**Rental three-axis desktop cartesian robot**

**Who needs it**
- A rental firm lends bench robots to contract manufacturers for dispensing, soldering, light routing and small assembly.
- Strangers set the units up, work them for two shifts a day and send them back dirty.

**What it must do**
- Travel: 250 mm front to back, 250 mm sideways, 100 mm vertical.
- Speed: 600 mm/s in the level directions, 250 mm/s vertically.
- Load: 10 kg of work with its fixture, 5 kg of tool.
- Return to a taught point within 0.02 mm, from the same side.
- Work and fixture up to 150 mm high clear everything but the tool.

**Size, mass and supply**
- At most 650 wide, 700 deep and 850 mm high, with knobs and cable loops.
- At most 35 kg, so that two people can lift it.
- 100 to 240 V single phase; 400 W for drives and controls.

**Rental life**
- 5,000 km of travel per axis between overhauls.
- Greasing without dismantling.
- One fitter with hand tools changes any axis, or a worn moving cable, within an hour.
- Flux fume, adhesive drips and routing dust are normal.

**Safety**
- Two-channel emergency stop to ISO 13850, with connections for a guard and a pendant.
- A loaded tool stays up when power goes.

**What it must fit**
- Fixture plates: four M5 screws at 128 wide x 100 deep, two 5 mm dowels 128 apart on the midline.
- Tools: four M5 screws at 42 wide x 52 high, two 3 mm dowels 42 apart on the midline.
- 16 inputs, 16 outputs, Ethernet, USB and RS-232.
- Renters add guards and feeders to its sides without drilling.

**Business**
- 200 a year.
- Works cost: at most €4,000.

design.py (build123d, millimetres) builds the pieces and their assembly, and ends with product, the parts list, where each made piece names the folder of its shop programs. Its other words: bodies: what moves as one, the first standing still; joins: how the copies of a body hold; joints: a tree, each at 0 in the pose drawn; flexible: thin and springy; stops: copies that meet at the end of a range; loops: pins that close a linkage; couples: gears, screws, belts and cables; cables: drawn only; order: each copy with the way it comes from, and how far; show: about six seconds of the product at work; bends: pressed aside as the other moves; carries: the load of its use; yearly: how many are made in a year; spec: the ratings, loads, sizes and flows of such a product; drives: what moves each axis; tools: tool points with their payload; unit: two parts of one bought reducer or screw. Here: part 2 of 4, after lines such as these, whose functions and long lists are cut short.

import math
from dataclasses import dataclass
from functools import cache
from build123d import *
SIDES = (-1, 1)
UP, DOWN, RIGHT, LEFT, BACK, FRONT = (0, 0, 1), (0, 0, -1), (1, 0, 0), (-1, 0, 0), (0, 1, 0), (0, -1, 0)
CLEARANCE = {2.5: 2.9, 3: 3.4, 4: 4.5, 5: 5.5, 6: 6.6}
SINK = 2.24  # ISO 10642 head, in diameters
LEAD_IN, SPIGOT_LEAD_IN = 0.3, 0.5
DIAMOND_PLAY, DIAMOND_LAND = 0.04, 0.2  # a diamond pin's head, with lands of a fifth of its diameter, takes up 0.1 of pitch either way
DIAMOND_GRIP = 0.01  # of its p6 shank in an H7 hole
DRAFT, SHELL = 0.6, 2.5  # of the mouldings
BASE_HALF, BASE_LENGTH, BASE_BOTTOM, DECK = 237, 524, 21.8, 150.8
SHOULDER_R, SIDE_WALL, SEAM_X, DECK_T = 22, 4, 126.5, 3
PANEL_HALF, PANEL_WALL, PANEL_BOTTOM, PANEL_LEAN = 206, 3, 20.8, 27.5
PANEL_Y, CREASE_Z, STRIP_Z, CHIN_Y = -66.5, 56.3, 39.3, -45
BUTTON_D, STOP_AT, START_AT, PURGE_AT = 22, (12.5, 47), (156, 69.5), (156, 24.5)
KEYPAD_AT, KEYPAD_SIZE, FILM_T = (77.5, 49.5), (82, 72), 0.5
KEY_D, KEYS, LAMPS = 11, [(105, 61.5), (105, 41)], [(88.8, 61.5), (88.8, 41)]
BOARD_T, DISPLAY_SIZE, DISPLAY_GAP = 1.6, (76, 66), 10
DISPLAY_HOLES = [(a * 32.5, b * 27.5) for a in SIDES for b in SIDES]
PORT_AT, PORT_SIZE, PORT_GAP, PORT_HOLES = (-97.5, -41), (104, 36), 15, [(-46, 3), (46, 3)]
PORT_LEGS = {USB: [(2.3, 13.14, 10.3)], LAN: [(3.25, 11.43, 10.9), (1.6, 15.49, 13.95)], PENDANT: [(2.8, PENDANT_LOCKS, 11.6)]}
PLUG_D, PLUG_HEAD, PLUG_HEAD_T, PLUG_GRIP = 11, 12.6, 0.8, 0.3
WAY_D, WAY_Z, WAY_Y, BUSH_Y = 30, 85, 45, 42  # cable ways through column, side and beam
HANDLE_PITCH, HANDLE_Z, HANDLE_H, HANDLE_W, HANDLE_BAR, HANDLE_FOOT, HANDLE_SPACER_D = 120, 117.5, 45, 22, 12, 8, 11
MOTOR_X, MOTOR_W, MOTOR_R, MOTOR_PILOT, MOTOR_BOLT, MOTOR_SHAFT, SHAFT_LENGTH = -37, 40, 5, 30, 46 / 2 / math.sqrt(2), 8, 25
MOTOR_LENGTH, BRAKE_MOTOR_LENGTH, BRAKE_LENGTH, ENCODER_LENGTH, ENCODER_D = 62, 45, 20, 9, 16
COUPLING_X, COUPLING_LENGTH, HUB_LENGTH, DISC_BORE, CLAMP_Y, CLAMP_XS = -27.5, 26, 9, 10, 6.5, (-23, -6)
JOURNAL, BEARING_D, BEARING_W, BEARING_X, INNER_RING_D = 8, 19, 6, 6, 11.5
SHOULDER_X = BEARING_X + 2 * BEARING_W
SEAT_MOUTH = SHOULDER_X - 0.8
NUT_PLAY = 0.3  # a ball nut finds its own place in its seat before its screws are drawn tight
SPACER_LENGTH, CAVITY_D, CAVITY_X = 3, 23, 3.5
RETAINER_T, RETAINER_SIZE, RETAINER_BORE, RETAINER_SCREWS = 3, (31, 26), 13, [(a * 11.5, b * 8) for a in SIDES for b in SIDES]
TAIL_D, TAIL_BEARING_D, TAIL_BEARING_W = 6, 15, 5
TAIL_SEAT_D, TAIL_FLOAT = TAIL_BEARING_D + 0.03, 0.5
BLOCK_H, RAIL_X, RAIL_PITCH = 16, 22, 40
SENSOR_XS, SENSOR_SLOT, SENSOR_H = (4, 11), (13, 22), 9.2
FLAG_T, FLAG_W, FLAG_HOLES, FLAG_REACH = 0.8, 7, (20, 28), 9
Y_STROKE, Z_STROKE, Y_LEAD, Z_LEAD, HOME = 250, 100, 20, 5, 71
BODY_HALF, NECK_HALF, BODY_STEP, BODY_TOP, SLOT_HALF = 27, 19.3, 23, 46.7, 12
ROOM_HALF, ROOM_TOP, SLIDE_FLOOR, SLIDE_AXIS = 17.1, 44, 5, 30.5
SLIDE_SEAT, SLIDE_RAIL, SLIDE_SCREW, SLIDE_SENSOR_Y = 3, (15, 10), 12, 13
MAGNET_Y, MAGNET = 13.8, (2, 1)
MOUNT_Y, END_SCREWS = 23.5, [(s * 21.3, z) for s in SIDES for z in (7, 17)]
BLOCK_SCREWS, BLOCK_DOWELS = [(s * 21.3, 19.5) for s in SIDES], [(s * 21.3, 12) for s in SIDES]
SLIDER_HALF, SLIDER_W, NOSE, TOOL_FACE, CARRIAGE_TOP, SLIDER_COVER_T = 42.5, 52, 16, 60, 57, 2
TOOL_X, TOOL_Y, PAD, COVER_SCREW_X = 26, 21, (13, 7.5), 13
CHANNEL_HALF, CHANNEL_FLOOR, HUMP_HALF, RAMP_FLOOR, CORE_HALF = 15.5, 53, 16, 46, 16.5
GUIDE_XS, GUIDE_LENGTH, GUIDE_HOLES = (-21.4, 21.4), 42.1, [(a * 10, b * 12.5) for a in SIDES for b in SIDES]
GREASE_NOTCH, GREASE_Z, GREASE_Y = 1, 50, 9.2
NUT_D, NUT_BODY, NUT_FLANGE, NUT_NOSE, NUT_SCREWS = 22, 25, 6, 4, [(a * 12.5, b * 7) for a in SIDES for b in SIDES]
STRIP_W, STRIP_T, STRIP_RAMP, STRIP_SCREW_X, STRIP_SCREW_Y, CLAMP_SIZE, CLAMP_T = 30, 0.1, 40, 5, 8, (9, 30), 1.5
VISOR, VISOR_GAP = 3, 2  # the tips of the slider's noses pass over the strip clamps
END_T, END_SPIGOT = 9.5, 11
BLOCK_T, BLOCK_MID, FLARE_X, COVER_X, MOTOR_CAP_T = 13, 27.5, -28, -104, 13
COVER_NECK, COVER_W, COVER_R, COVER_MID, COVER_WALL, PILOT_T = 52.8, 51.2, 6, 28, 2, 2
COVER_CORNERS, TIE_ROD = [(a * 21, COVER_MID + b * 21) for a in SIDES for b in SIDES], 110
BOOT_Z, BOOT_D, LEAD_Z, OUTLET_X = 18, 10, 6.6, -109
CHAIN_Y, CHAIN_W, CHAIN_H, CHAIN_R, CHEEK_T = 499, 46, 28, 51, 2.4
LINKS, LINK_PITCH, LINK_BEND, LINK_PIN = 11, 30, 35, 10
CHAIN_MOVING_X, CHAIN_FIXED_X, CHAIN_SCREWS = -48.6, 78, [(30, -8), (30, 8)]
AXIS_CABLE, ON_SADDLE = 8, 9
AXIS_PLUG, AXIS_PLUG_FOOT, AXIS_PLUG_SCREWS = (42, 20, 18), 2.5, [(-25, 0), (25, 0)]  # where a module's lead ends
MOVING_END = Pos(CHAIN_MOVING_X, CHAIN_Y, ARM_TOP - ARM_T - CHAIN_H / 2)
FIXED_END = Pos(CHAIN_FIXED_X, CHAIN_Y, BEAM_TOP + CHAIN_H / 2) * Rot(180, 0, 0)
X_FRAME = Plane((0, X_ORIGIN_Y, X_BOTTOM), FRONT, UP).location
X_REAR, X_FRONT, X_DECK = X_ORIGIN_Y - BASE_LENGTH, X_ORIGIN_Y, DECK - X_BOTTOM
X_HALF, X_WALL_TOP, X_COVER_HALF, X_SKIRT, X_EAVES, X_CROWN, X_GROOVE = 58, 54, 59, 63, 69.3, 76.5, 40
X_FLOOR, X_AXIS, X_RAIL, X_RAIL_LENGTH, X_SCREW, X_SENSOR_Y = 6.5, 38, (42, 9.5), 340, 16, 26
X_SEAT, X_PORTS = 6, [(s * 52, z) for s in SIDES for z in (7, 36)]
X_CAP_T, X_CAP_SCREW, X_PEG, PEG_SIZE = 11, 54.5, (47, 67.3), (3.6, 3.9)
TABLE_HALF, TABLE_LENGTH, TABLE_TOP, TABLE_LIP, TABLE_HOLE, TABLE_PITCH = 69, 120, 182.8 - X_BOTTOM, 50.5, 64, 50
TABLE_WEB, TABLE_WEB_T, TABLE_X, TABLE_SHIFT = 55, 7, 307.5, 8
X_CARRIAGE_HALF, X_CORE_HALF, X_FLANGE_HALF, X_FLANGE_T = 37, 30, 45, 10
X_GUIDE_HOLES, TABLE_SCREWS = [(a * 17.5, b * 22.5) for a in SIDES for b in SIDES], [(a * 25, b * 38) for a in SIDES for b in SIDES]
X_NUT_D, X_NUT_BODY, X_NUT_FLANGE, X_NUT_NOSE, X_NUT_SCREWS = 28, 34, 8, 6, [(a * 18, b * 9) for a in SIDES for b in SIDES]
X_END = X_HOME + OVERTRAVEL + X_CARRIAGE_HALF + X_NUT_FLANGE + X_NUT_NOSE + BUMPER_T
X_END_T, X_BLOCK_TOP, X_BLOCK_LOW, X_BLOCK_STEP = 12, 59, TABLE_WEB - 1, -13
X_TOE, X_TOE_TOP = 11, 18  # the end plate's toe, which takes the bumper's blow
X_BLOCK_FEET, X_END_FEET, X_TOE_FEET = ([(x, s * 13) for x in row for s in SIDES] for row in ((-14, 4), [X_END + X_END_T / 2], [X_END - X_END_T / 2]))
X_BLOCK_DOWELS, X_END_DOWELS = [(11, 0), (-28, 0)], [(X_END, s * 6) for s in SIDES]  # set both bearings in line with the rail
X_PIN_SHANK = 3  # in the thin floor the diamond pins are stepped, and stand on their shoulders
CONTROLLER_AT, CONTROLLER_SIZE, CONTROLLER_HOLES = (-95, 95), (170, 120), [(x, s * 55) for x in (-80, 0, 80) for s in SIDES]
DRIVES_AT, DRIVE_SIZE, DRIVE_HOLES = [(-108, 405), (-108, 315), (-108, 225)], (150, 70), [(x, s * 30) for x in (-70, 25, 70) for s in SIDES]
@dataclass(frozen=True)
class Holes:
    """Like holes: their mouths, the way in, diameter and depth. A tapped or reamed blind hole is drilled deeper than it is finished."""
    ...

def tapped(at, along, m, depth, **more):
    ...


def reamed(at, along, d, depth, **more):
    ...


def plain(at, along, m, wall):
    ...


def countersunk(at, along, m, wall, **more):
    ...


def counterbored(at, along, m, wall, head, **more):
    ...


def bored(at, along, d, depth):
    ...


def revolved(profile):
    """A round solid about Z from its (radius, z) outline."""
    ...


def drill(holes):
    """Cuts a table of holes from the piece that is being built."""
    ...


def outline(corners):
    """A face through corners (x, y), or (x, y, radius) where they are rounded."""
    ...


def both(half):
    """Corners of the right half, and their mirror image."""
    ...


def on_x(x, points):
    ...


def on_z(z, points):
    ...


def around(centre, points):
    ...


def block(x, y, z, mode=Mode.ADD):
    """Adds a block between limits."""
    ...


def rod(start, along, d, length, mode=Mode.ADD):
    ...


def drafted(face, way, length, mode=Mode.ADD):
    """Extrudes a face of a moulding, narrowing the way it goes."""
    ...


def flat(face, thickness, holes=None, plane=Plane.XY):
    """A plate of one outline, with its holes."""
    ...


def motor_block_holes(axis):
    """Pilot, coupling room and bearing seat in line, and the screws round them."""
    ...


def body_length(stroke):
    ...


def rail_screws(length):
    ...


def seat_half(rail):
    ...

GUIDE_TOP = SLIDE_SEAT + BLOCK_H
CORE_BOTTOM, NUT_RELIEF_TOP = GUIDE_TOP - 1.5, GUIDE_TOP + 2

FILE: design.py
@cache
def carriage_section():
    """A core in the body, a neck through its slot, and two posts beside the sealing strip."""
    under, neck = BODY_TOP + 0.6, SLOT_HALF - 0.5
    half = [(CORE_HALF, CORE_BOTTOM, 0.5), (CORE_HALF, ROOM_TOP - 0.6, 0.5), (neck, ROOM_TOP - 0.6), (neck, under), (SLIDER_W / 2, under, 0.5), (SLIDER_W / 2, TOOL_FACE + 0.5), (CHANNEL_HALF, TOOL_FACE + 0.5), (CHANNEL_HALF, CHANNEL_FLOOR)]
    return Plane.YZ * (outline(both(half)) - Pos(0, SLIDE_AXIS) * Circle(SLIDE_SCREW / 2 + 1))


def pad_faces(play=0.0):
    return [Pos(x, s * TOOL_Y) * RectangleRounded(PAD[0] + play, PAD[1] + play, 1) for x in (-TOOL_X, 0, TOOL_X) for s in SIDES]


def ramp_faces():
    """Where the strip runs up onto the carriage and down again."""
    reach = SLIDER_HALF + 6 - HUMP_HALF
    return [Pos(s * (HUMP_HALF + reach / 2), 0) * RectangleRounded(reach, 2 * CHANNEL_HALF, 3.5) for s in SIDES]


def grease_notches():
    return [Pos(0, s * (NIPPLE_Y + 5)) * RectangleRounded(24, 10, 4.5) for s in SIDES]


def nut_relief():
    """Opens the nut's seat where it would leave a skin."""
    return Pos(SLIDER_HALF, 0) * RectangleRounded(2 * NUT_BODY + 10, 10, 3.5)


NIPPLE_Y = SLIDER_W / 2 - GREASE_NOTCH
COVER_SCREWS = [(a * COVER_SCREW_X, b * TOOL_Y) for a in SIDES for b in SIDES]
CARRIAGE_HOLES = {
    "tool screws": tapped([(a * TOOL_X, b * TOOL_Y, TOOL_FACE) for a in SIDES for b in SIDES], DOWN, 5, TOOL_FACE - BODY_TOP - 0.6, through=True),
    "tool dowels": reamed([(0, s * TOOL_Y, TOOL_FACE) for s in SIDES], DOWN, 3, 6, pilot=6.6),
    "cover screws": tapped(on_z(CARRIAGE_TOP, COVER_SCREWS), DOWN, 2.5, 5),
    "guide screws": counterbored(on_z(CHANNEL_FLOOR, [p for x in GUIDE_XS for p in around((x, 0), GUIDE_HOLES)]), DOWN, 3, CHANNEL_FLOOR - GUIDE_TOP, CHANNEL_FLOOR - GUIDE_TOP - 2.5),
    # From either nipple, grease runs along the gallery and down onto the screw before the nut, and onto both raceways between the blocks.
    **{f"{name} grease nipple": tapped([(0, s * NIPPLE_Y, GREASE_Z)], (0, -s, 0), 3, 5, pilot=NIPPLE_Y, through=True) for name, s in zip(("left", "right"), SIDES)},
    "grease ways": Holes([(0, s * GREASE_Y, GUIDE_TOP) for s in SIDES], UP, 2.5, GREASE_Z - GUIDE_TOP),
    "middle grease way": Holes([(0, 0, GUIDE_TOP)], UP, 4, GREASE_Z - GUIDE_TOP),  # lets a burr reach the gallery
    "nut seat": bored((SLIDER_HALF, 0, SLIDE_AXIS), LEFT, NUT_D + NUT_PLAY, NUT_BODY + 2),
    "nut screws": tapped(on_x(SLIDER_HALF, around((0, SLIDE_AXIS), NUT_SCREWS)), LEFT, 3, 8.6, through=True),
    "flag screws": tapped([(-SLIDER_HALF, SLIDE_SENSOR_Y, SLIDE_FLOOR + z) for z in FLAG_HOLES], RIGHT, 2.5, 6, pilot=6.8),
}


def make_slide_carriage():
    section, pads, notches, ramps, relief = carriage_section(), pad_faces(), grease_notches(), ramp_faces(), nut_relief()
    with BuildPart() as carriage:
        extrude(section, SLIDER_HALF, both=True)
        block((-SLIDER_HALF, SLIDER_HALF), (-SLIDER_W / 2, SLIDER_W / 2), (CARRIAGE_TOP, TOOL_FACE + 1), Mode.SUBTRACT)
        for pad in pads:
            extrude(Plane.XY.offset(CARRIAGE_TOP) * pad, TOOL_FACE - CARRIAGE_TOP)
        for notch in notches:
            extrude(Plane.XY.offset(BODY_TOP) * notch, CARRIAGE_TOP - BODY_TOP, mode=Mode.SUBTRACT)
        for ramp in ramps:
            extrude(Plane.XY.offset(RAMP_FLOOR) * ramp, CHANNEL_FLOOR - RAMP_FLOOR, mode=Mode.SUBTRACT)
        block((-SLIDER_HALF, SLIDER_HALF), (-CORE_HALF, CORE_HALF), (CORE_BOTTOM, GUIDE_TOP), Mode.SUBTRACT)
        extrude(Plane.XY.offset(GUIDE_TOP) * relief, NUT_RELIEF_TOP - GUIDE_TOP, mode=Mode.SUBTRACT)
        drill(CARRIAGE_HOLES)
    return carriage.part


SLIDER_COVER_HOLES = {"screws": countersunk(on_z(CARRIAGE_TOP + SLIDER_COVER_T, COVER_SCREWS), DOWN, 2.5, SLIDER_COVER_T)}


COVER_LOW, COVER_END = BODY_TOP + 0.6, SLIDER_HALF + 0.2


def slider_cover_skin(inset):
    top, tip, half = CARRIAGE_TOP + SLIDER_COVER_T - inset, SLIDER_HALF + NOSE - inset, SLIDER_W / 2 - inset
    side = Plane.XZ * outline(both([(tip + 1, COVER_LOW), (tip + 1, top - 6.4 + 0.3 * inset), (SLIDER_HALF, top)]))
    plan = Plane.XY.offset(COVER_LOW) * outline(both([(SLIDER_HALF, -half), (tip, 5.3 - 0.4 * inset - half, 2), (tip, half - 5.3 + 0.4 * inset, 2), (SLIDER_HALF, half)]))
    with BuildPart() as skin:
        drafted(plan, UP, top - COVER_LOW)
        extrude(side, SLIDER_W, both=True, mode=Mode.INTERSECT)
    return skin.part


def slider_cover_room():
    noses, middle = slider_cover_skin(SLIDER_COVER_T), Plane.XZ * outline(both([(COVER_END + 0.15, COVER_LOW), (COVER_END, CARRIAGE_TOP)]))
    lip = SLIDER_HALF + NOSE - VISOR
    within_lips = Plane.XZ * outline(both([(lip - SLIDER_COVER_T, COVER_LOW), (lip - SLIDER_COVER_T - 0.15, CARRIAGE_TOP)]))
    with BuildPart() as room:
        add(noses)
        extrude(within_lips, SLIDER_W, both=True, mode=Mode.INTERSECT)
        extrude(middle, SLIDER_W, both=True)
        for side in SIDES:
            block(sorted((side * lip, side * (lip + VISOR + 1))), (-CHANNEL_HALF, CHANNEL_HALF), (COVER_LOW, COVER_LOW + VISOR_GAP), Mode.ADD)
    return room.part


def make_slider_cover():
    """A lip under each nose presses the sealing strip back on the body."""
    skin, room = slider_cover_skin(0), slider_cover_room()
    windows = [Plane.XY.offset(CARRIAGE_TOP) * pad for pad in pad_faces(0.4)]
    with BuildPart() as cover:
        add(skin)
        add(room, mode=Mode.SUBTRACT)
        for window in windows:
            extrude(window, SLIDER_COVER_T, mode=Mode.SUBTRACT)
        drill(SLIDER_COVER_HOLES)
    return cover.part


GLIDE_TAPE = (2 * HUMP_HALF, 18, 0.1)  # under the strip, on the carriage
STRIP_RISE = CHANNEL_FLOOR + GLIDE_TAPE[2] - BODY_TOP
STRIP_ANGLE = 2 * math.atan(STRIP_RISE / STRIP_RAMP)
STRIP_R = STRIP_RAMP / 2 / math.sin(STRIP_ANGLE)  # of its middle plane
STRIP_FEET = (HOME - HUMP_HALF - STRIP_RAMP, HOME + HUMP_HALF + STRIP_RAMP)


def strip_holes(stroke):
    at = [(x, s * STRIP_SCREW_Y, BODY_TOP + STRIP_T) for x in (STRIP_SCREW_X, body_length(stroke) - STRIP_SCREW_X) for s in SIDES]
    return {"screws": plain(at, DOWN, 2.5, STRIP_T)}


def sealing_strip(stroke):
    """It lies on the body's slot, and springs into an arch over the carriage wherever that stands; off the slide it is flat."""
    z, (a, b) = BODY_TOP + STRIP_T / 2, STRIP_FEET
    with BuildPart() as strip:
        with BuildSketch(Plane.XZ):
            with BuildLine():
                for side in SIDES:
                    low, high, knee = z + side * STRIP_T / 2, z + STRIP_RISE + side * STRIP_T / 2, side * STRIP_T / 2
                    across, middle = knee * math.sin(STRIP_ANGLE), z + STRIP_RISE / 2 + knee * math.cos(STRIP_ANGLE)
                    Line((0.5, low), (a, low))
                    Line((a + STRIP_RAMP, high), (b - STRIP_RAMP, high))
                    Line((b, low), (body_length(stroke) - 0.5, low))
                    for foot, way in ((a, 1), (b, -1)):
                        turn = (foot + way * (STRIP_RAMP / 2 - across), middle)
                        TangentArc((foot, low), turn, tangent=(way, 0))
                        TangentArc((foot + way * STRIP_RAMP, high), turn, tangent=(-way, 0))
                for x in (0.5, body_length(stroke) - 0.5):
                    Line((x, BODY_TOP), (x, BODY_TOP + STRIP_T))
            make_face()
        extrude(amount=STRIP_W / 2, both=True)
        drill(strip_holes(stroke))
    return strip.part


def make_y_strip():
    return sealing_strip(Y_STROKE)


def make_z_strip():
    return sealing_strip(Z_STROKE)


def clamp_face():
    return RectangleRounded(*CLAMP_SIZE, 1)


CLAMP_HOLES = {"screws": plain([(0, s * STRIP_SCREW_Y, CLAMP_T) for s in SIDES], DOWN, 2.5, CLAMP_T)}


def make_strip_clamp():
    return flat(clamp_face(), CLAMP_T, CLAMP_HOLES)


@cache
def spigot_face():
    """Enters the body; its rib fills the slot under a strip clamp."""
    half, rib = RETAINER_SIZE[0] / 2, SLOT_HALF - 0.2
    return outline(both([(half, SLIDE_AXIS - RETAINER_SIZE[1] / 2, 2), (half, ROOM_TOP - 5, 2), (rib, ROOM_TOP - 1, 3.2), (rib, BODY_TOP, 0.8)]))


def block_flange_face():
    return Pos(0, BLOCK_MID) * RectangleRounded(2 * BODY_HALF, 2 * BODY_HALF, 1)


def block_boss_face():
    return Pos(0, SLIDE_AXIS) * RectangleRounded(MOTOR_W, MOTOR_W, MOTOR_R)


def block_pilot_face():
    """Centres the motor cover."""
    return Pos(0, COVER_MID) * RectangleRounded(COVER_NECK - 2 * COVER_WALL + 0.4, COVER_NECK - 2 * COVER_WALL + 0.4, 3)


BOSS_BOTTOM, PILOT_X = SLIDE_AXIS - MOTOR_W / 2, -BLOCK_T - PILOT_T
MOTOR_BLOCK_HOLES = {
    **motor_block_holes(SLIDE_AXIS),
    "body screws": counterbored(on_x(MOTOR_X, BLOCK_SCREWS), RIGHT, 4, -MOTOR_X, -MOTOR_X - 8),
    "dowels": reamed(on_x(0, BLOCK_DOWELS), LEFT, 3, 5.5),
    "sensor lead": Holes([(0, SLIDE_SENSOR_Y, LEAD_Z)], LEFT, 4, -PILOT_X, through=True),
    "strip screws": tapped([(STRIP_SCREW_X, s * STRIP_SCREW_Y, BODY_TOP) for s in SIDES], DOWN, 2.5, 5.2),
    "cover screws": tapped(on_x(PILOT_X, COVER_CORNERS), RIGHT, 3, -PILOT_X, through=True),
    "motor clamp key": Holes([(CLAMP_XS[0], CLAMP_Y, BOSS_BOTTOM)], UP, 4, 13.5, through=True),
    "front clamp key": Holes([(CLAMP_XS[0], -CLAMP_Y, BOSS_BOTTOM + MOTOR_W)], DOWN, 4, 13.5, through=True),  # half a turn on, to change a motor in place
    "screw clamp key": Holes([(CLAMP_XS[1], CLAMP_Y, BLOCK_MID - BODY_HALF)], UP, 4, 23.5, through=True),
}


def make_slide_motor_block():
    faces = Plane.YZ * block_flange_face(), Plane.YZ * block_boss_face(), Plane.YZ * spigot_face(), Plane.YZ * block_pilot_face()
    with BuildPart() as housing:
        extrude(faces[0], BLOCK_T, dir=LEFT)
        extrude(faces[1], -MOTOR_X, dir=LEFT)
        extrude(faces[2], SEAT_MOUTH, dir=RIGHT)
        extrude(faces[3], -PILOT_X, dir=LEFT)
        chamfer(housing.faces().sort_by(Axis.X)[-1].outer_wire().edges(), SPIGOT_LEAD_IN)
        drill(MOTOR_BLOCK_HOLES)
    return housing.part


def end_plate_face():
    return outline(both([(BODY_HALF - 0.5, 0.5, 1), (BODY_HALF - 0.5, BODY_STEP, 1), (NECK_HALF - 0.3, BODY_STEP, 3.2), (NECK_HALF - 0.3, BODY_TOP, 1.5)]))


END_PLATE_HOLES = {
    "screws": counterbored(on_x(END_T, END_SCREWS), LEFT, 3, END_T, 4),
    "dowels": reamed(on_x(0, BLOCK_DOWELS), RIGHT, 3, 4.5, pilot=5),
    "bearing seat": bored((-END_SPIGOT, 0, SLIDE_AXIS), RIGHT, TAIL_SEAT_D, TAIL_BEARING_W),
    "relief": Holes([(-END_SPIGOT, 0, SLIDE_AXIS)], RIGHT, 12, TAIL_BEARING_W + 1.5, "milled"),
    "strip screws": tapped([(-STRIP_SCREW_X, s * STRIP_SCREW_Y, BODY_TOP) for s in SIDES], DOWN, 2.5, 5.2),
}


def make_slide_end_plate():
    faces = Plane.YZ * end_plate_face(), Plane.YZ * spigot_face()
    with BuildPart() as plate:
        extrude(faces[0], END_T, dir=RIGHT)
        extrude(faces[1], END_SPIGOT, dir=LEFT)
        chamfer(plate.faces().sort_by(Axis.X)[0].outer_wire().edges(), SPIGOT_LEAD_IN)
        drill(END_PLATE_HOLES)
    return plate.part


def cover_ring(x, width, radius):
    return Plane.YZ.offset(x) * Pos(0, COVER_MID) * RectangleRounded(width, width, radius)


def motor_cover_room():
    wall = 2 * COVER_WALL
    rings = [cover_ring(-BLOCK_T, COVER_NECK - wall + 0.7, 2.5), cover_ring(FLARE_X, COVER_NECK - wall, COVER_R - COVER_WALL), cover_ring(COVER_X, COVER_W - wall, 3.2)]
    with BuildPart() as room:
        loft(rings, ruled=True)
    return room.part


def make_motor_cover():
    """A rounded tube that flares out to the motor block's square. Four long screws draw cap and cover to the block."""
    rings = [Plane.YZ.offset(-BLOCK_T) * block_flange_face(), cover_ring(FLARE_X, COVER_NECK - 0.1, COVER_R), cover_ring(COVER_X, COVER_W - 0.1, COVER_R - 0.8)]
    room = motor_cover_room()
    with BuildPart() as cover:
        loft(rings, ruled=True)
        add(room, mode=Mode.SUBTRACT)
    return cover.part


CAP_END, NOTCH, COVER_BOTTOM = COVER_X - MOTOR_CAP_T, 4.5, COVER_MID - COVER_W / 2
MOTOR_CAP_HOLES = {
    "screws": plain(on_x(CAP_END + NOTCH, COVER_CORNERS), RIGHT, 3, COVER_WALL),
    "end outlet": Holes([(CAP_END, 0, BOOT_Z)], RIGHT, BOOT_D, SHELL, through=True),
}
DIMPLES = {"dimples": Holes([(CAP_END + 6.5, s * 7.3, COVER_MID + COVER_W / 2) for s in SIDES], DOWN, 6, 0.7, "milled")}


def motor_cap_skin(wall):
    """Notched at its corners for the screws' heads."""
    end, size = CAP_END + 1.25 * wall, 13 + 2 * wall
    rim = cover_ring(COVER_X, COVER_W - 2 * wall, COVER_R - 0.8 - wall)
    notches = [Plane.YZ.offset(CAP_END) * Pos(y + math.copysign(3, y), z + math.copysign(3, z - COVER_MID)) * RectangleRounded(size, size, 3 + wall) for y, z in COVER_CORNERS]
    with BuildPart() as skin:
        drafted(rim, LEFT, COVER_X - end)
        fillet(skin.edges().group_by(Axis.X)[0], 0.8 if wall else 1.5)
        for notch in notches:
            drafted(notch, RIGHT, NOTCH + wall, Mode.SUBTRACT)
    return skin.part


def motor_cap_room():
    """With the back outlet, a notch that the cover's rim closes."""
    room, r = motor_cap_skin(COVER_WALL), BOOT_D / 2
    with BuildPart() as hollow:
        add(room)
        with BuildSketch(Plane.XY.offset(COVER_BOTTOM - 1)):
            with BuildLine():
                Polyline((OUTLET_X, -r), (COVER_X, -r - 0.1), (COVER_X, r + 0.1), (OUTLET_X, r))
                ThreePointArc((OUTLET_X, r), (OUTLET_X - r, 0), (OUTLET_X, -r))
            make_face()
        extrude(amount=COVER_WALL + 2, dir=UP)
    return hollow.part


def make_motor_cap():
    """The cable leaves by one of its two outlets, and a plug shuts the other."""
    skin, room, half = motor_cap_skin(0), motor_cap_room(), COVER_W / 2 - COVER_WALL
    with BuildPart() as cap:
        add(skin)
        add(room, mode=Mode.SUBTRACT)
        for side in SIDES:  # tongues that centre it in the cover
            with BuildSketch(Plane.YZ.offset(CAP_END + 2)):
                with Locations((side * (half - 0.5), COVER_MID)):
                    Rectangle(2.4, 16)
            extrude(amount=MOTOR_CAP_T + 0.5, taper=DRAFT)
            block((COVER_X, COVER_X + 3), sorted((side * (half - 0.1), side * COVER_W)), (COVER_MID - 9, COVER_MID + 9), Mode.SUBTRACT)
        drill(MOTOR_CAP_HOLES | DIMPLES)
    return cap.part


# ---------------------------------------------------------------- X axis
@cache
def x_body_section():
    """A channel between the deck panels; only the top of its walls shows."""
    h, ledge = X_HALF, X_DECK - DECK_T
    outside = [(h, 0, 1), (h, ledge - 3, 1), (h + 8, ledge - 3, 0.5), (h + 8, ledge, 0.5), (h, ledge), (h, X_WALL_TOP, 1)]
    inside = [(h - 7, X_WALL_TOP, 1), (h - 7, 41, 1), (h - 11, 41, 2), (h - 11, 31, 2), (h - 4, 31, 2), (h - 4, 12.5, 2), (h - 11.5, 12.5, 2), (h - 11.5, X_FLOOR, 2)]
    return Plane.YZ * outline(both(outside + inside))


X_RAIL_SCREWS = [(x, s * 11.5) for x in rail_screws(X_RAIL_LENGTH) for s in SIDES]
X_CABLE_X = MOTOR_X - MOTOR_LENGTH - ENCODER_LENGTH / 2
X_BODY_HOLES = {
    "rail screws": countersunk(on_z(0, X_RAIL_SCREWS), UP, 4, X_SEAT),
    "block screws": countersunk(on_z(0, X_BLOCK_FEET), UP, 5, X_SEAT),
    "end plate screws": countersunk(on_z(0, X_END_FEET + X_TOE_FEET), UP, 5, X_SEAT),
    "sensor screws": countersunk([(x, X_SENSOR_Y, 0) for x in SENSOR_XS], UP, 2.5, X_FLOOR),
    "dowels": reamed(on_z(0, [X_BLOCK_DOWELS[0], X_END_DOWELS[0]]), UP, 4, X_SEAT, through=True),
    "diamond pins": reamed(on_z(0, [X_BLOCK_DOWELS[1], X_END_DOWELS[1]]), UP, X_PIN_SHANK, X_SEAT, through=True),
    "cable way": Holes([(X_CABLE_X, 0, X_SEAT)], DOWN, WAY_D, X_SEAT, "milled", True),
    "cap screws": tapped([(x, s * X_CAP_SCREW, X_DECK) for x in (X_REAR + X_CAP_T / 2, X_FRONT - X_CAP_T / 2) for s in SIDES], DOWN, 3, 6),
    "rear ports": tapped(on_x(X_REAR, X_PORTS), RIGHT, 5, 11.5),
    "front ports": tapped(on_x(X_FRONT, X_PORTS), LEFT, 5, 11.5),
}
X_CAP_SEATS = [(X_REAR, X_REAR + X_CAP_T + 0.2), (X_FRONT - X_CAP_T - 0.2, X_FRONT)]


def make_x_body():
    half = seat_half(X_RAIL)
    with BuildPart() as body:
        extrude(Pos(X_REAR, 0, 0) * x_body_section(), BASE_LENGTH, dir=RIGHT)
        block((X_REAR, X_FRONT), (-half, half), (X_SEAT, X_FLOOR), Mode.SUBTRACT)
        for seat in X_CAP_SEATS:
            block(seat, (-X_HALF, X_HALF), (X_DECK, X_WALL_TOP), Mode.SUBTRACT)
        drill(X_BODY_HOLES)
    return body.part


X_ARCH_R = (X_COVER_HALF**2 + (X_CROWN - X_EAVES) ** 2) / (2 * (X_CROWN - X_EAVES))


def arch(half, bottom, rise=0.0, radius=1.5):
    """The cover's arch, so much higher, on upright sides."""
    eaves = X_CROWN - X_ARCH_R + math.sqrt((X_ARCH_R + rise) ** 2 - half**2)
    with BuildSketch() as face:
        with BuildLine():
            Polyline((-half, eaves), (-half, bottom), (half, bottom), (half, eaves))
            ThreePointArc((half, eaves), (0, X_CROWN + rise), (-half, eaves))
        make_face()
        fillet(face.vertices().group_by(Axis.Y)[-1], radius)
    return face.sketch


def arch_grooves(size=1.2):
    return [Pos(s * X_GROOVE, X_CROWN - X_ARCH_R + math.sqrt(X_ARCH_R**2 - X_GROOVE**2)) * Rectangle(size, size) for s in SIDES]


@cache
def x_cover_section():
    y, z = X_PEG
    ports = [Pos(s * y, z + 2.5) * RectangleRounded(9, 13, 3) for s in SIDES]
    bores = [Pos(s * y, z) * Circle(2.7) for s in SIDES] + [Pos(s * y, z - 3) * Rectangle(2, 4) for s in SIDES]
    room = arch(X_COVER_HALF - 2, X_SKIRT - 1, -2, 0.5) - ports
    return Plane.YZ * (arch(X_COVER_HALF, X_SKIRT) - room - bores - arch_grooves())


X_COVER_ENDS = (X_REAR + X_CAP_T + 0.2, X_FRONT - X_CAP_T - 0.2)


def make_x_cover():
    section = Pos(X_COVER_ENDS[0], 0, 0) * x_cover_section()
    with BuildPart() as cover:
        extrude(section, X_COVER_ENDS[1] - X_COVER_ENDS[0], dir=RIGHT)
    return cover.part


X_CAP_HOLES = {"screws": counterbored([(X_CAP_T / 2, s * X_CAP_SCREW, X_EAVES + 3) for s in SIDES], DOWN, 3, X_EAVES + 3 - X_DECK, X_EAVES - X_DECK, draft=DRAFT)}
X_CAPS = [X_FRAME * Pos(X_FRONT - X_CAP_T, 0, 0), X_FRAME * Pos(X_REAR + X_CAP_T, 0, 0) * Rot(0, 0, 180)]


def x_cap_room():
    """One pocket, with a rib behind each peg and a column round each screw."""
    inside = arch(X_CAP_SCREW - 4.2, X_DECK + SHELL, 0.3 - SHELL, 0.4)
    pockets = Plane.YZ * (inside - [Pos(s * X_PEG[0], X_PEG[1] + 10 - PEG_SIZE[1] / 2) * Rectangle(PEG_SIZE[0], 20) for s in SIDES])
    with BuildPart() as room:
        drafted(pockets, RIGHT, X_CAP_T - SHELL)
    return room.part


def make_x_cap():
    """Its two pegs carry the cover."""
    skin, room = Plane.YZ * arch(X_COVER_HALF + 0.3, X_DECK, 0.3, 3), x_cap_room()
    grooves = [Plane.YZ.offset(X_CAP_T) * groove for groove in arch_grooves(1.5)]
    pegs = [Plane.YZ * Pos(s * X_PEG[0], X_PEG[1]) * Rectangle(*PEG_SIZE) for s in SIDES]
    with BuildPart() as cap:
        drafted(skin, RIGHT, X_CAP_T)
        fillet([e for e in cap.edges().group_by(Axis.X)[-1] if e.center().Z > X_DECK + 1], 2.5)
        add(room, mode=Mode.SUBTRACT)
        for side, groove, peg in zip(SIDES, grooves, pegs):
            drafted(groove, LEFT, X_CAP_T, Mode.SUBTRACT)
            block((X_CAP_T - 0.8, X_CAP_T), (side * X_GROOVE - 0.75, side * X_GROOVE + 0.75), (X_DECK, X_CROWN), Mode.SUBTRACT)
            drafted(peg, LEFT, 7)
        drill(X_CAP_HOLES)
    return cap.part


@cache
def table_section():
    """The cover runs through it, and its lips hang outside the body's walls."""
    lip = X_HALF + 1.5
    skin = outline(both([(lip, TABLE_WEB), (lip, TABLE_LIP, 3), (TABLE_HALF, TABLE_LIP, 4), (TABLE_HALF, TABLE_TOP + 0.5)]))
    lines = [Pos(s * TABLE_HALF, TABLE_TOP - 9) * Rectangle(0.6, 0.6) for s in SIDES]
    return Plane.YZ * (skin - arch(X_COVER_HALF + 1, TABLE_WEB + TABLE_WEB_T, 1) - lines)


TABLE_DOWELS = [(0, s * TABLE_SCREWS[-1][1]) for s in SIDES]
TABLE_HOLES = {
    "work screws": tapped([(a * TABLE_PITCH, b * TABLE_HOLE, TABLE_TOP) for a in SIDES for b in SIDES], DOWN, 5, 15),
    "work dowels": reamed([(0, s * TABLE_HOLE, TABLE_TOP) for s in SIDES], DOWN, 5, 12),
    "carriage screws": tapped(on_z(TABLE_WEB, around((TABLE_SHIFT, 0), TABLE_SCREWS)), UP, 4, TABLE_WEB_T, through=True),
    "carriage dowels": reamed(on_z(TABLE_WEB, around((TABLE_SHIFT, 0), TABLE_DOWELS)), UP, 3, 4.2),
}


def make_table():
    section = table_section()
    with BuildPart() as table:
        extrude(section, TABLE_LENGTH / 2, both=True)
        block((-TABLE_LENGTH / 2, TABLE_LENGTH / 2), (-TABLE_HALF, TABLE_HALF), (TABLE_TOP, TABLE_TOP + 1), Mode.SUBTRACT)
        drill(TABLE_HOLES)
    return table.part


X_GUIDE_TOP, X_FLANGE_Z = X_SEAT + BLOCK_H, TABLE_WEB - X_FLANGE_T
X_CARRIAGE_HOLES = {
    "guide screws": counterbored(on_z(TABLE_WEB, X_GUIDE_HOLES), DOWN, 4, TABLE_WEB - X_GUIDE_TOP, 12),
    "table dowels": reamed(on_z(TABLE_WEB, TABLE_DOWELS), DOWN, 3, 6.2),
    "table screws": plain(on_z(X_FLANGE_Z, TABLE_SCREWS), UP, 4, X_FLANGE_T),
    "screw way": Holes([(X_CARRIAGE_HALF, 0, X_AXIS)], LEFT, X_SCREW + 2, 2 * X_CARRIAGE_HALF, through=True),
    "nut seat": bored((X_CARRIAGE_HALF, 0, X_AXIS), LEFT, X_NUT_D + NUT_PLAY, X_NUT_BODY + 1),
    "nut screws": tapped(on_x(X_CARRIAGE_HALF, around((0, X_AXIS), X_NUT_SCREWS)), LEFT, 4, 9.5),
    "flag screws": tapped([(-X_CARRIAGE_HALF, X_SENSOR_Y, X_FLOOR + z) for z in FLAG_HOLES], RIGHT, 2.5, 6.5),
}


def make_x_carriage():
    """Joins guide block, ball nut and table."""
    length = (-X_CARRIAGE_HALF, X_CARRIAGE_HALF)
    with BuildPart() as carriage:
        block(length, (-X_CORE_HALF, X_CORE_HALF), (X_GUIDE_TOP, X_FLANGE_Z))
        block(length, (-X_FLANGE_HALF, X_FLANGE_HALF), (X_FLANGE_Z, TABLE_WEB))
        drill(X_CARRIAGE_HOLES)
    return carriage.part


def x_block_face(top=X_BLOCK_LOW):
    """As wide as the rail, in whose seat it stands."""
    return outline(both([(X_RAIL[0] / 2, X_SEAT, 0.5), (X_RAIL[0] / 2, top, 3)]))


X_MOTOR_BLOCK_HOLES = {
    **motor_block_holes(X_AXIS),
    "feet": tapped(on_z(X_SEAT, X_BLOCK_FEET), UP, 5, 11.5),
    "dowels": reamed(on_z(X_SEAT, X_BLOCK_DOWELS), UP, 4, 6.5),
    "motor clamp key": Holes([(CLAMP_XS[0], -CLAMP_Y, X_BLOCK_TOP)], DOWN, 4, 14.5, through=True),
    "screw clamp key": Holes([(CLAMP_XS[1], -CLAMP_Y, X_BLOCK_LOW)], DOWN, 4, 9.5, through=True),
}
X_END_PLATE_HOLES = {
    "bearing seat": bored((X_END, 0, X_AXIS), RIGHT, TAIL_SEAT_D, TAIL_BEARING_W),
    "relief": Holes([(X_END, 0, X_AXIS)], RIGHT, 12, X_END_T, "milled", True),
    "feet": tapped(on_z(X_SEAT, X_END_FEET), UP, 5, 11.5),
    "dowels": reamed(on_z(X_SEAT, X_END_DOWELS), UP, 4, 6.5),
    "toe": tapped(on_z(X_SEAT, X_TOE_FEET), UP, 5, X_TOE_TOP - X_SEAT, through=True),
}


def make_x_motor_block():
    """Stepped down where the table passes over it."""
    low, high = (Plane.YZ.offset(MOTOR_X) * x_block_face(top) for top in (X_BLOCK_LOW, X_BLOCK_TOP))
    with BuildPart() as housing:
        extrude(low, SEAT_MOUTH - MOTOR_X, dir=RIGHT)
        extrude(high, X_BLOCK_STEP - MOTOR_X, dir=RIGHT)
        drill(X_MOTOR_BLOCK_HOLES)
    return housing.part


def make_x_end_plate():
    face = Plane.YZ.offset(X_END - X_TOE) * x_block_face()
    with BuildPart() as plate:
        extrude(face, X_TOE + X_END_T, dir=RIGHT)
        block((X_END - X_TOE, X_END), (-X_RAIL[0], X_RAIL[0]), (X_TOE_TOP, X_BLOCK_LOW), Mode.SUBTRACT)
        drill(X_END_PLATE_HOLES)
    return plate.part


# ---------------------------------------------------------------- circuit boards
def board(size, holes, more=None):
    return flat(RectangleRounded(*size, 2), BOARD_T, {"screws": Holes(on_z(BOARD_T, holes), DOWN, 3.2, BOARD_T, through=True), **(more or {})})


def make_controller_board():
    return board(CONTROLLER_SIZE, CONTROLLER_HOLES)


def make_drive_board():
    return board(DRIVE_SIZE, DRIVE_HOLES)


def make_display_board():
    return board(DISPLAY_SIZE, DISPLAY_HOLES)


def make_port_board():
    """With holes for the legs and pegs that take the plugs' forces."""
    legs = {(port, d): Holes([(port[0] - PORT_AT[0] + s * pitch / 2, PANEL_Y - PORT_AT[1] + way, BOARD_T) for s in SIDES], DOWN, d, BOARD_T, through=True) for port, pairs in PORT_LEGS.items() for d, pitch, way in pairs}
    return board(PORT_SIZE, PORT_HOLES, legs)


# ---------------------------------------------------------------- standard parts
HEADS = {"ISO4762": {2.5: (4.5, 2.5), 3: (5.5, 3), 4: (7, 4), 5: (8.5, 5), 6: (10, 6)}, "ISO7380": {2.5: (4.7, 1.4), 3: (5.7, 1.65), 4: (7.6, 2.2), 6: (10.5, 3.3)}}

@cache
def standard(name):
    """A screw or dowel pin, by its name."""
    kind, size = name.split()
    d, length = map(float, size.lstrip("M").split("x"))
    r, top = d / 2, 0
    tip = [(0, -length), (r - 0.1 * d, -length), (r, 0.1 * d - length)]
    if kind == "ISO2338":
        return revolved([(0, 0), (r - 0.3, 0), (r, 0.3), (r, length - 0.3), (r - 0.3, length), (0, length)])
    if kind == "ISO10642":
        head = [(r, r - SINK * r), (SINK * r, 0), (0, 0)]
    else:
        wide, top = HEADS[kind][d]
        crown = [(wide / 2, 0.9 * top), (0.45 * wide, top)] if kind == "ISO4762" else [(wide / 2, 0.2 * top), (0.42 * wide, 0.62 * top), (0.22 * wide, top)]
        head = [(r, 0), (wide / 2, 0), *crown, (0, top)]
    with BuildPart() as screw:
        add(revolved(tip + head))
        with BuildSketch(Plane.XY.offset(top)):
            RegularPolygon(0.46 * d if kind == "ISO4762" else 0.36 * d, 6)
        extrude(amount=-0.42 * d, mode=Mode.SUBTRACT)
    return screw.part


def diamond_pin(d, length, shank, shank_d):
    """A round shank, and a head that is ground away to two lands; they face across X."""
    r, foot, head, land = d / 2, (shank_d + DIAMOND_GRIP) / 2, (d - DIAMOND_PLAY) / 2, DIAMOND_LAND * d / 2
    relief = Rectangle(2 * d, 2 * d) - outline(both([(land, -r), (0.7 * r, 0), (land, r)]))
    with BuildPart() as pin:
        add(revolved([(0, 0), (foot - LEAD_IN, 0), (foot, LEAD_IN), (foot, shank), (head, shank), (head, length - SPIGOT_LEAD_IN), (head - LEAD_IN, length), (0, length)]))
        extrude(Plane.XY.offset(shank) * relief, length - shank, dir=UP, mode=Mode.SUBTRACT)
    return pin.part


def hexagon(flats, bore, height):
    with BuildPart() as nut:
        with BuildSketch():
            RegularPolygon(flats / 2, 6, major_radius=False)
            Circle(bore / 2, mode=Mode.SUBTRACT)
        extrude(amount=height)
    return nut.part


def tube(outer, bore, height):
    return revolved([(bore / 2, 0), (outer / 2, 0), (outer / 2, height), (bore / 2, height)])


def outer_ring(outer, inner, width):
    """With its balls and shields, which stand back from its faces."""
    a, b, c = outer / 2, outer / 2 - 1.5, inner / 2 + 0.25
    return revolved([(c, 0.3), (b, 0.3), (b, 0), (a, 0), (a, width), (b, width), (b, width - 0.3), (c, width - 0.3)])


# ---------------------------------------------------------------- bought units
ALONG_X = Rot(0, 90, 0)
MOTOR_HOLES = {"screws": plain(on_x(MOTOR_X - 5, [(a * MOTOR_BOLT, b * MOTOR_BOLT) for a in SIDES for b in SIDES]), RIGHT, 4, 5)}


def motor_case(length):
    """A 40 mm servo flange: pilot 30, bolt circle 46, shaft 8 x 25."""
    with BuildPart() as case:
        with BuildSketch(Plane.YZ.offset(MOTOR_X)):
            RectangleRounded(MOTOR_W, MOTOR_W, MOTOR_R)
        extrude(amount=-length)
        with BuildSketch(Plane.YZ.offset(MOTOR_X - 5)):
            with GridLocations(MOTOR_W, MOTOR_W, 2, 2):
                RectangleRounded(15.4, 15.4, 3.9)
        extrude(amount=-length, mode=Mode.SUBTRACT)
        rod((MOTOR_X, 0, 0), RIGHT, MOTOR_PILOT, 2.5)
        rod((MOTOR_X + 3, 0, 0), LEFT, MOTOR_SHAFT + 0.1, length + 3, Mode.SUBTRACT)
        rod((MOTOR_X - 8, 0, 0), LEFT, 21, length - 16, Mode.SUBTRACT)
        drill(MOTOR_HOLES)
    return case.part


def motor_rotor(length, brake=0):
    """Shaft and magnets, with the brake's disc and the encoder's."""
    tail = MOTOR_X - length - brake
    with BuildPart() as rotor:
        rod((MOTOR_X + SHAFT_LENGTH, 0, 0), LEFT, MOTOR_SHAFT, SHAFT_LENGTH + length + brake - 0.5)
        chamfer(rotor.edges().filter_by(GeomType.CIRCLE).sort_by(Axis.X)[-1], SPIGOT_LEAD_IN)
        rod((tail + 1, 0, 0), LEFT, 4, 7)
        rod((MOTOR_X - 8.2, 0, 0), LEFT, 20, length - 16.4)
        rod((tail - 4, 0, 0), LEFT, 11, 1)
        if brake:
            rod((MOTOR_X - length - 3.2, 0, 0), LEFT, 28, 2.6)
    return rotor.part


def make_encoder():
    r = ENCODER_D / 2
    return revolved([(2.2, 0), (r, 0), (r, ENCODER_LENGTH - 1), (r - 1, ENCODER_LENGTH), (0, ENCODER_LENGTH), (0, 7), (r - 1.5, 7), (r - 1.5, 2), (2.2, 2)])


def make_brake():
    return revolved([(4.2, 0), (19, 0), (19, BRAKE_LENGTH), (4.2, BRAKE_LENGTH), (4.2, 6), (15, 6), (15, 3), (4.2, 3)])


COUPLING_HOLES = {"screws": counterbored([(x, CLAMP_Y, -9.5) for x in CLAMP_XS], UP, 2.5, 9.5, 6.5)}
COUPLING_TAPS = {"screws": tapped([(x, CLAMP_Y, 0.4) for x in CLAMP_XS], UP, 2.5, 7.6, through=True)}


def make_coupling():
    """Two slit hubs, each drawn shut by its screw. A spacer floats between two disc packs, and takes up the offset of motor and ball screw."""
    end, between = COUPLING_X + COUPLING_LENGTH, COUPLING_LENGTH - 2 * HUB_LENGTH
    with BuildPart() as coupling:
        rod((COUPLING_X, 0, 0), RIGHT, 17, COUPLING_LENGTH)
        rod((COUPLING_X + HUB_LENGTH + 1, 0, 0), RIGHT, 19, between - 2)
        for start in (COUPLING_X, end - HUB_LENGTH):
            rod((start, 0, 0), RIGHT, 19, HUB_LENGTH)
            block((start, start + HUB_LENGTH), (0, 10), (-0.4, 0.4), Mode.SUBTRACT)
        rod((COUPLING_X + HUB_LENGTH, 0, 0), RIGHT, DISC_BORE, between, Mode.SUBTRACT)
        drill({"motor": bored((COUPLING_X, 0, 0), RIGHT, MOTOR_SHAFT, HUB_LENGTH), "screw": bored((end, 0, 0), LEFT, TAIL_D, HUB_LENGTH)})
        drill(COUPLING_HOLES)
        drill(COUPLING_TAPS)
    return coupling.part


LOCK_NUT_X = BEARING_X - SPACER_LENGTH - 4
SCREW_THREAD = [{"male": True, "d": JOURNAL, "pitch": 1, "from": [COUPLING_X + COUPLING_LENGTH, 0, 0], "to": [4, 0, 0]}]


def ball_screw(d, end):
    """Its ends are ground for the coupling, the lock nut and the bearings; end is where the far bearing begins. It slides in that one as it warms.
    A key in the tail's hexagon socket backs it while the bearings are pushed on, and holds it against the lock nut."""
    thread, neck, tip, c = COUPLING_X + COUPLING_LENGTH, end - TAIL_FLOAT, end + TAIL_BEARING_W + TAIL_FLOAT, SPIGOT_LEAD_IN
    start, tail = thread - HUB_LENGTH, TAIL_D - 0.01
    steps = [
        (0, start), (TAIL_D - 2 * c, start), (TAIL_D, start + c), (TAIL_D, thread), (JOURNAL - 2 * c, thread), (JOURNAL, thread + c), (JOURNAL, SHOULDER_X),
        (INNER_RING_D, SHOULDER_X), (INNER_RING_D, SHOULDER_X + 3.5), (d, SHOULDER_X + 3.5), (d, neck - 1), (8.5, neck - 1), (8.5, neck),
        (tail, neck), (tail, tip - c), (tail - 2 * c, tip), (0, tip),
    ]
    with BuildPart() as screw:
        add(ALONG_X * revolved([(across / 2, x) for across, x in steps]))
        with BuildSketch(Plane.YZ.offset(tip)):
            RegularPolygon(1.5, 6, major_radius=False)
        extrude(amount=-4, mode=Mode.SUBTRACT)
    return screw.part


NUT_HOLES = {"screws": plain(on_x(NUT_FLANGE, NUT_SCREWS), LEFT, 3, NUT_FLANGE)}
X_NUT_HOLES = {"screws": plain(on_x(X_NUT_FLANGE, X_NUT_SCREWS), LEFT, 4, X_NUT_FLANGE)}


def ball_nut(screw, d, body, flange, size, nose, holes):
    with BuildPart() as nut:
        with BuildSketch(Plane.YZ):
            RectangleRounded(*size, 3)
        extrude(amount=flange)
        rod((0, 0, 0), LEFT, d, body)
        rod((flange, 0, 0), RIGHT, d, nose)
        rod((-body, 0, 0), RIGHT, screw + 0.1, body + flange + nose, Mode.SUBTRACT)
        drill(holes)
    return nut.part


def rail_holes(points):
    return {"screws": tapped(on_z(0, points), UP, 4, 7, pilot=7.2)}


def guide_rail(size, length, points):
    """Tapped from below."""
    half, high = size[0] / 2, size[1]
    section = Plane.YZ.offset(RAIL_X) * outline(both([(half, 0), (half, high - 4.2), (half - 1.2, high - 3), (half, high - 1.8), (half, high, 0.4)]))
    with BuildPart() as rail:
        extrude(section, length, dir=RIGHT)
        drill(rail_holes(points))
    return rail.part


def guide_block(rail, width, length, holes):
    half, high = rail[0] / 2 + 0.04, rail[1]
    race = [(half, 4), (half, high - 4.2), (half - 1.2, high - 3), (half, high - 1.8), (half, high + 0.04)]
    section = Plane.YZ * outline(both([(width / 2, BLOCK_H, 0.5), (width / 2, 4, 0.5), *race]))
    with BuildPart() as runner:
        extrude(section, length / 2, both=True)
        drill(holes)
    return runner.part


SLIDE_GUIDE_HOLES = {"screws": tapped(on_z(BLOCK_H, GUIDE_HOLES), DOWN, 3, 4.5, pilot=4.7)}
X_GUIDE_TAPS = {"screws": tapped(on_z(BLOCK_H, X_GUIDE_HOLES), DOWN, 4, 5, pilot=5.1)}
SENSOR_HOLES = {"screws": tapped([(x, 0, 0) for x in SENSOR_XS], UP, 2.5, 6.3, pilot=6.5)}


def make_sensor():
    """Its slot is 5 high, and its beam lies 2 inside the mouth."""
    with BuildPart() as sensor:
        block((2, SENSOR_SLOT[1]), (-3.6, 3.6), (0, SENSOR_H))
        block(SENSOR_SLOT, (-3.6, 3.6), (SENSOR_H / 2 - 2.5, SENSOR_H / 2 + 2.5), Mode.SUBTRACT)
        drill(SENSOR_HOLES)
    return sensor.part


def magnet_strip(stroke):
    with BuildPart() as strip:
        block((0, body_length(stroke)), (-MAGNET[0] / 2 + 0.03, MAGNET[0] / 2 - 0.03), (BODY_TOP - MAGNET[1], BODY_TOP))
    return strip.part


def make_grease_nipple():
    """Flush, with a funnel for the gun's needle."""
    return revolved([(0, -4), (1.5, -4), (1.5, 0), (2.5, 0), (2.5, GREASE_NOTCH), (1.5, GREASE_NOTCH), (0, -0.5)])


def make_cable_boot():
    r, bore = BOOT_D / 2, AXIS_CABLE / 2 + 0.1
    return revolved([(bore, -3.5), (r + 0.6, -3.5), (r + 0.6, -2.5), (r, -2.5), (r, 0), (7, 0), (5.2, 10), (5.2, 11.5), (5.8, 11.5), (5.8, 14), (bore, 14)])


def make_axis_plug():
    """A socket on a foot, with its keyed plug latched in it."""
    (length, width, height), foot = AXIS_PLUG, AXIS_PLUG_SCREWS[1][0] + 4
    with BuildPart() as pair:
        block((-foot, foot), (-5, 5), (0, AXIS_PLUG_FOOT))
        block((0, length / 2), (-width / 2, width / 2), (0, height))
        block((-length / 2, 0), (1 - width / 2, width / 2 - 1), (1, height - 1))
        block((-12, 0), (-3, 3), (height - 1, height))
        drill({"screws": plain(on_z(AXIS_PLUG_FOOT, AXIS_PLUG_SCREWS), DOWN, 3, AXIS_PLUG_FOOT)})
    return pair.part


def grommet(wall, bore=AXIS_CABLE + 0.2):
    r = BOOT_D / 2
    return revolved([(bore / 2, -wall - 0.8), (r + 0.4, -wall - 0.8), (r + 0.4, -wall), (r, -wall), (r, 0), (r + 0.8, 0), (r + 0.8, 0.8), (bore / 2, 0.8)])


def make_earth_stud():
    return revolved([(0, 0), (2, 0), (2, 11.5), (1.55, 12), (0, 12)])


def make_foot():
    return revolved([(0, 0), (15, 0), (16, 1), (16, 11), (15, 12), (10, 12), (10, BASE_BOTTOM), (4, BASE_BOTTOM), (4, BASE_BOTTOM + 9), (0, BASE_BOTTOM + 9)])


HANDLE_HOLES = {"screws": Holes(on_z(HANDLE_H, [(s * HANDLE_PITCH / 2, 0) for s in SIDES]), DOWN, CLEARANCE[6], HANDLE_H, through=True, counterbore=(11, HANDLE_H - HANDLE_FOOT))}


def make_handle():
    """A bow that is screwed on from outside, through its legs."""
    x = HANDLE_PITCH / 2
    bow = outline(both([(x - 10, HANDLE_H - HANDLE_BAR, 6), (x - 10, 0), (x + 10, 0), (x + 10, HANDLE_H, 12)]))
    with BuildPart() as handle:
        extrude(Plane.XZ * bow, HANDLE_W / 2, both=True)
        drill(HANDLE_HOLES)
    return handle.part


def ribbed(hole, depths):
    """The side of a plug, downward: its ribs are larger than the hole, and ramp in."""
    core, crest = hole / 2 - 0.15, (hole + PLUG_GRIP) / 2
    return [point for z in depths for point in ((core, 0.3 - z), (crest, 0.3 - z), (crest, -z), (core, -0.5 - z))]


def make_hole_plug():
    """Its head lies in a spot face, and has a notch for a blade."""
    r, head = PLUG_D / 2, PLUG_HEAD / 2
    with BuildPart() as plug:
        add(revolved([(0, PLUG_HEAD_T), (head - 0.5, PLUG_HEAD_T), (head, 0.3), (head, 0), (r - 0.15, 0), *ribbed(PLUG_D, (0.7, 1.7, 2.7)), (r - 0.15, -4), (r - 1, -4), (r - 1, -0.5), (0, -0.5)]))
        block((r, head), (-1.5, 1.5), (0, PLUG_HEAD_T), Mode.SUBTRACT)
    return plug.part


def make_cable_bush():
    """Grips in the first wall, and lines the next one too."""
    r = WAY_D / 2
    return revolved([(r - 2.5, 0.5), (r - 1.5, 1.5), (r + 1.5, 1.5), (r + 1.5, 0), (r - 0.15, 0), *ribbed(WAY_D, (1, 2, 3)), (r - 0.15, -10), (r - 1.5, -10), (r - 2.5, -9)])


TIE_BASE = 2.3


def make_tie_mount():
    with BuildPart() as mount:
        block((-8, 8), (-5, 5), (0, 7))
        block((-4.5, 4.5), (-5, 5), (TIE_BASE, 7), Mode.SUBTRACT)
        block((-8, 8), (-3.3, 3.3), (3.5, 5.8), Mode.SUBTRACT)
        rod((0, 0, 0), UP, CLEARANCE[3], TIE_BASE, Mode.SUBTRACT)
    return mount.part


def make_cable_tie():
    """Through the saddle and round the cable."""
    low, top, t = ON_SADDLE - AXIS_CABLE / 2, ON_SADDLE + AXIS_CABLE / 2, 0.8
    band = outline(both([(8 + t, low - t, t), (8 + t, 7 + 0.6 * t, t), (1.8, top + t, 3)])) - outline(both([(8, low), (8, 7), (1.5, top)]))
    with BuildPart() as tie:
        extrude(Plane.XZ * band, 1.25, both=True)
    return tie.part


CHAIN_WEB = 3
CHAIN_END_HOLES = {"screws": plain(on_z(CHAIN_H / 2 - CHAIN_WEB, CHAIN_SCREWS), UP, 3, CHAIN_WEB)}


EAR_Y = CHAIN_W / 2 - CHEEK_T
CHAIN_ROOM = (CHEEK_T - EAR_Y, EAR_Y - CHEEK_T)


def eyes(x):
    """A link's outer ears."""
    rod((x, -CHAIN_W / 2, 0), BACK, CHAIN_H - 0.2, CHAIN_W)
    rod((x, -EAR_Y, 0), BACK, CHAIN_H + 0.4, 2 * EAR_Y, Mode.SUBTRACT)
    rod((x, -CHAIN_W / 2, 0), BACK, LINK_PIN, CHAIN_W, Mode.SUBTRACT)


def pins(x):
    """A link's inner ears, which spring into the next one's eyes."""
    for side in SIDES:
        rod((x, side * (EAR_Y - 0.2), 0), (0, side, 0), CHAIN_H + 0.4, CHAIN_W, Mode.SUBTRACT)
    rod((x, 0.2 - EAR_Y, 0), BACK, CHAIN_H - 0.2, 2 * EAR_Y - 0.4)
    rod((x, -CHAIN_W / 2, 0), BACK, LINK_PIN - 0.2, CHAIN_W)


def chain_end(ears):
    """About the pivot of the chain's last link."""
    h, half = CHAIN_H / 2, CHAIN_W / 2
    cheek = Plane.XZ * outline([(0, h), (52, h), (52, h - 8), (24, -6), (14, -7), (0, 0)])
    with BuildPart() as end:
        extrude(cheek, half, both=True)
        ears(0)
        block((-h, h + 3), CHAIN_ROOM, (-h, h), Mode.SUBTRACT)
        block((0, 52), CHAIN_ROOM, (-h, h - CHAIN_WEB), Mode.SUBTRACT)
        drill(CHAIN_END_HOLES)
    return end.part


def make_chain_link():
    """Closed all round; its end faces meet the next link's when the chain is straight, and at its least radius."""
    h, p, back = CHAIN_H / 2, LINK_PITCH, CHAIN_H / 2 * math.tan(math.radians(LINK_BEND / 2))
    side = Plane.XZ * outline([(-0.1, -h), (0, 0), (-back, h), (back - p, h), (-p, 0), (0.1 - p, -h)])
    with BuildPart() as link:
        extrude(side, CHAIN_W / 2, both=True)
        eyes(0)
        pins(-p)
        block((-p - h, h), CHAIN_ROOM, (2.5 - h, h - 2.5), Mode.SUBTRACT)
        block((-p - h, back - p), CHAIN_ROOM, (0, h), Mode.SUBTRACT)
        block((-p - h, 0.1 - p), CHAIN_ROOM, (-h, 0), Mode.SUBTRACT)
    return link.part


def halve(beyond, low, high):
    """The value between low and high from which on beyond holds."""
    for _ in range(40):
        middle = (low + high) / 2
        low, high = (low, middle) if beyond(middle) else (middle, high)
    return low


@cache
def chain_pivots(travel=0):
    """From the fixed end along the beam, round the loop and straight up to the moving end, as (x, z)."""
    r, floor, end = CHAIN_R, FIXED_END.position.Z, (CHAIN_MOVING_X + travel, MOVING_END.position.Z)

    def laid(loop):
        reach = (end[0] - loop, end[1] - floor - r)
        sweep = 1.5 * math.pi - math.atan2(reach[1], reach[0]) - math.acos(r / math.hypot(*reach))

        def point(way):
            turn = min(max(way, 0) / r, sweep)
            straight = way - r * turn
            return loop - r * math.sin(turn) - straight * math.cos(turn), floor + r - r * math.cos(turn) + straight * math.sin(turn)

        ways = [loop - CHAIN_FIXED_X]
        for _ in range(LINKS):
            ways.append(halve(lambda way: math.dist(point(way), point(ways[-1])) > LINK_PITCH, ways[-1], ways[-1] + 2 * LINK_PITCH))
        return [point(way) for way in ways]

    return laid(halve(lambda loop: laid(loop)[-1][0] > end[0], CHAIN_MOVING_X - CHAIN_R, min(end[0], CHAIN_FIXED_X)))


def link_slopes(travel=0):
    pivots = chain_pivots(travel)
    return [math.degrees(math.atan2(b[1] - a[1], a[0] - b[0])) for a, b in zip(pivots, pivots[1:])]


def link_bends(travel=0):
    """At each pivot, from the fixed end's to the moving end's. The first link stays on the beam."""
    slopes = [0, *link_slopes(travel)[1:]]
    return [b - a for a, b in zip([0, *slopes], [*slopes, 180])]


BUTTON_THREAD = [{"male": True, "d": BUTTON_D, "pitch": 1, "from": [0, 0, -1], "to": [0, 0, -14]}]


def button_body(head, depth):
    """For a 22.3 hole; its contact block passes through that too."""
    with BuildPart() as body:
        add(revolved([(0, -14), (BUTTON_D / 2, -14), (BUTTON_D / 2, 0), *head]))
        block((-7.5, 7.5), (-7.5, 7.5), (-depth, -14))
    return body.part


def make_stop_body():
    return button_body([(18, 0), (18, 5.5), (17, 6.5), (0, 6.5)], 42)


def make_stop_knob():
    return revolved([(0, 6.5), (9, 6.5), (9, 13), (14.5, 13), (14.5, 24), (13.5, 25.5), (9, 26.2), (0, 26.5)])


def make_button_body():
    return button_body([(14, 0), (14, 1.5), (12.5, 3), (10.7, 3), (10.7, 1), (0, 1)], 30)


def make_button_cap():
    return revolved([(0, 1), (10.5, 1), (10.5, 3), (9.5, 3.4), (0, 3.6)])


KEY_RISE = DISPLAY_GAP + PANEL_WALL + 2 * FILM_T


def make_key():
    with BuildPart() as key:
        block((-6, 6), (-6, 6), (0, 4))
        rod((0, 0, 4), UP, 4, 3)
        add(revolved([(0, 7), (KEY_D / 2, 7), (KEY_D / 2, KEY_RISE + 0.4), (KEY_D / 2 - 0.8, KEY_RISE + 1), (0, KEY_RISE + 1)]))
    return key.part


def make_lamp():
    return revolved([(0, 0), (2, 0), (2, DISPLAY_GAP - 0.5), (1.5, DISPLAY_GAP - 0.5), (1.5, KEY_RISE - 0.6), (0.8, KEY_RISE + 0.2), (0, KEY_RISE + 0.4)])


def brick(length, width, height):
    with BuildPart() as part:
        Box(length, width, height, align=(Align.CENTER, Align.CENTER, Align.MIN))
    return part.part


def plugged_socket(pins, pitch, width, height):
    """A shrouded socket with its keyed plug in it."""
    length = pins * pitch + 2.4
    with BuildPart() as socket:
        block((-length / 2, length / 2), (-width / 2, width / 2), (0, 0.65 * height))
        block((0.8 - length / 2, length / 2 - 0.8), (0.8 - width / 2, width / 2 - 0.8), (0.65 * height, height))
        block((-1, 1), (width / 2 - 0.8, width / 2), (0.65 * height, height))
    return socket.part
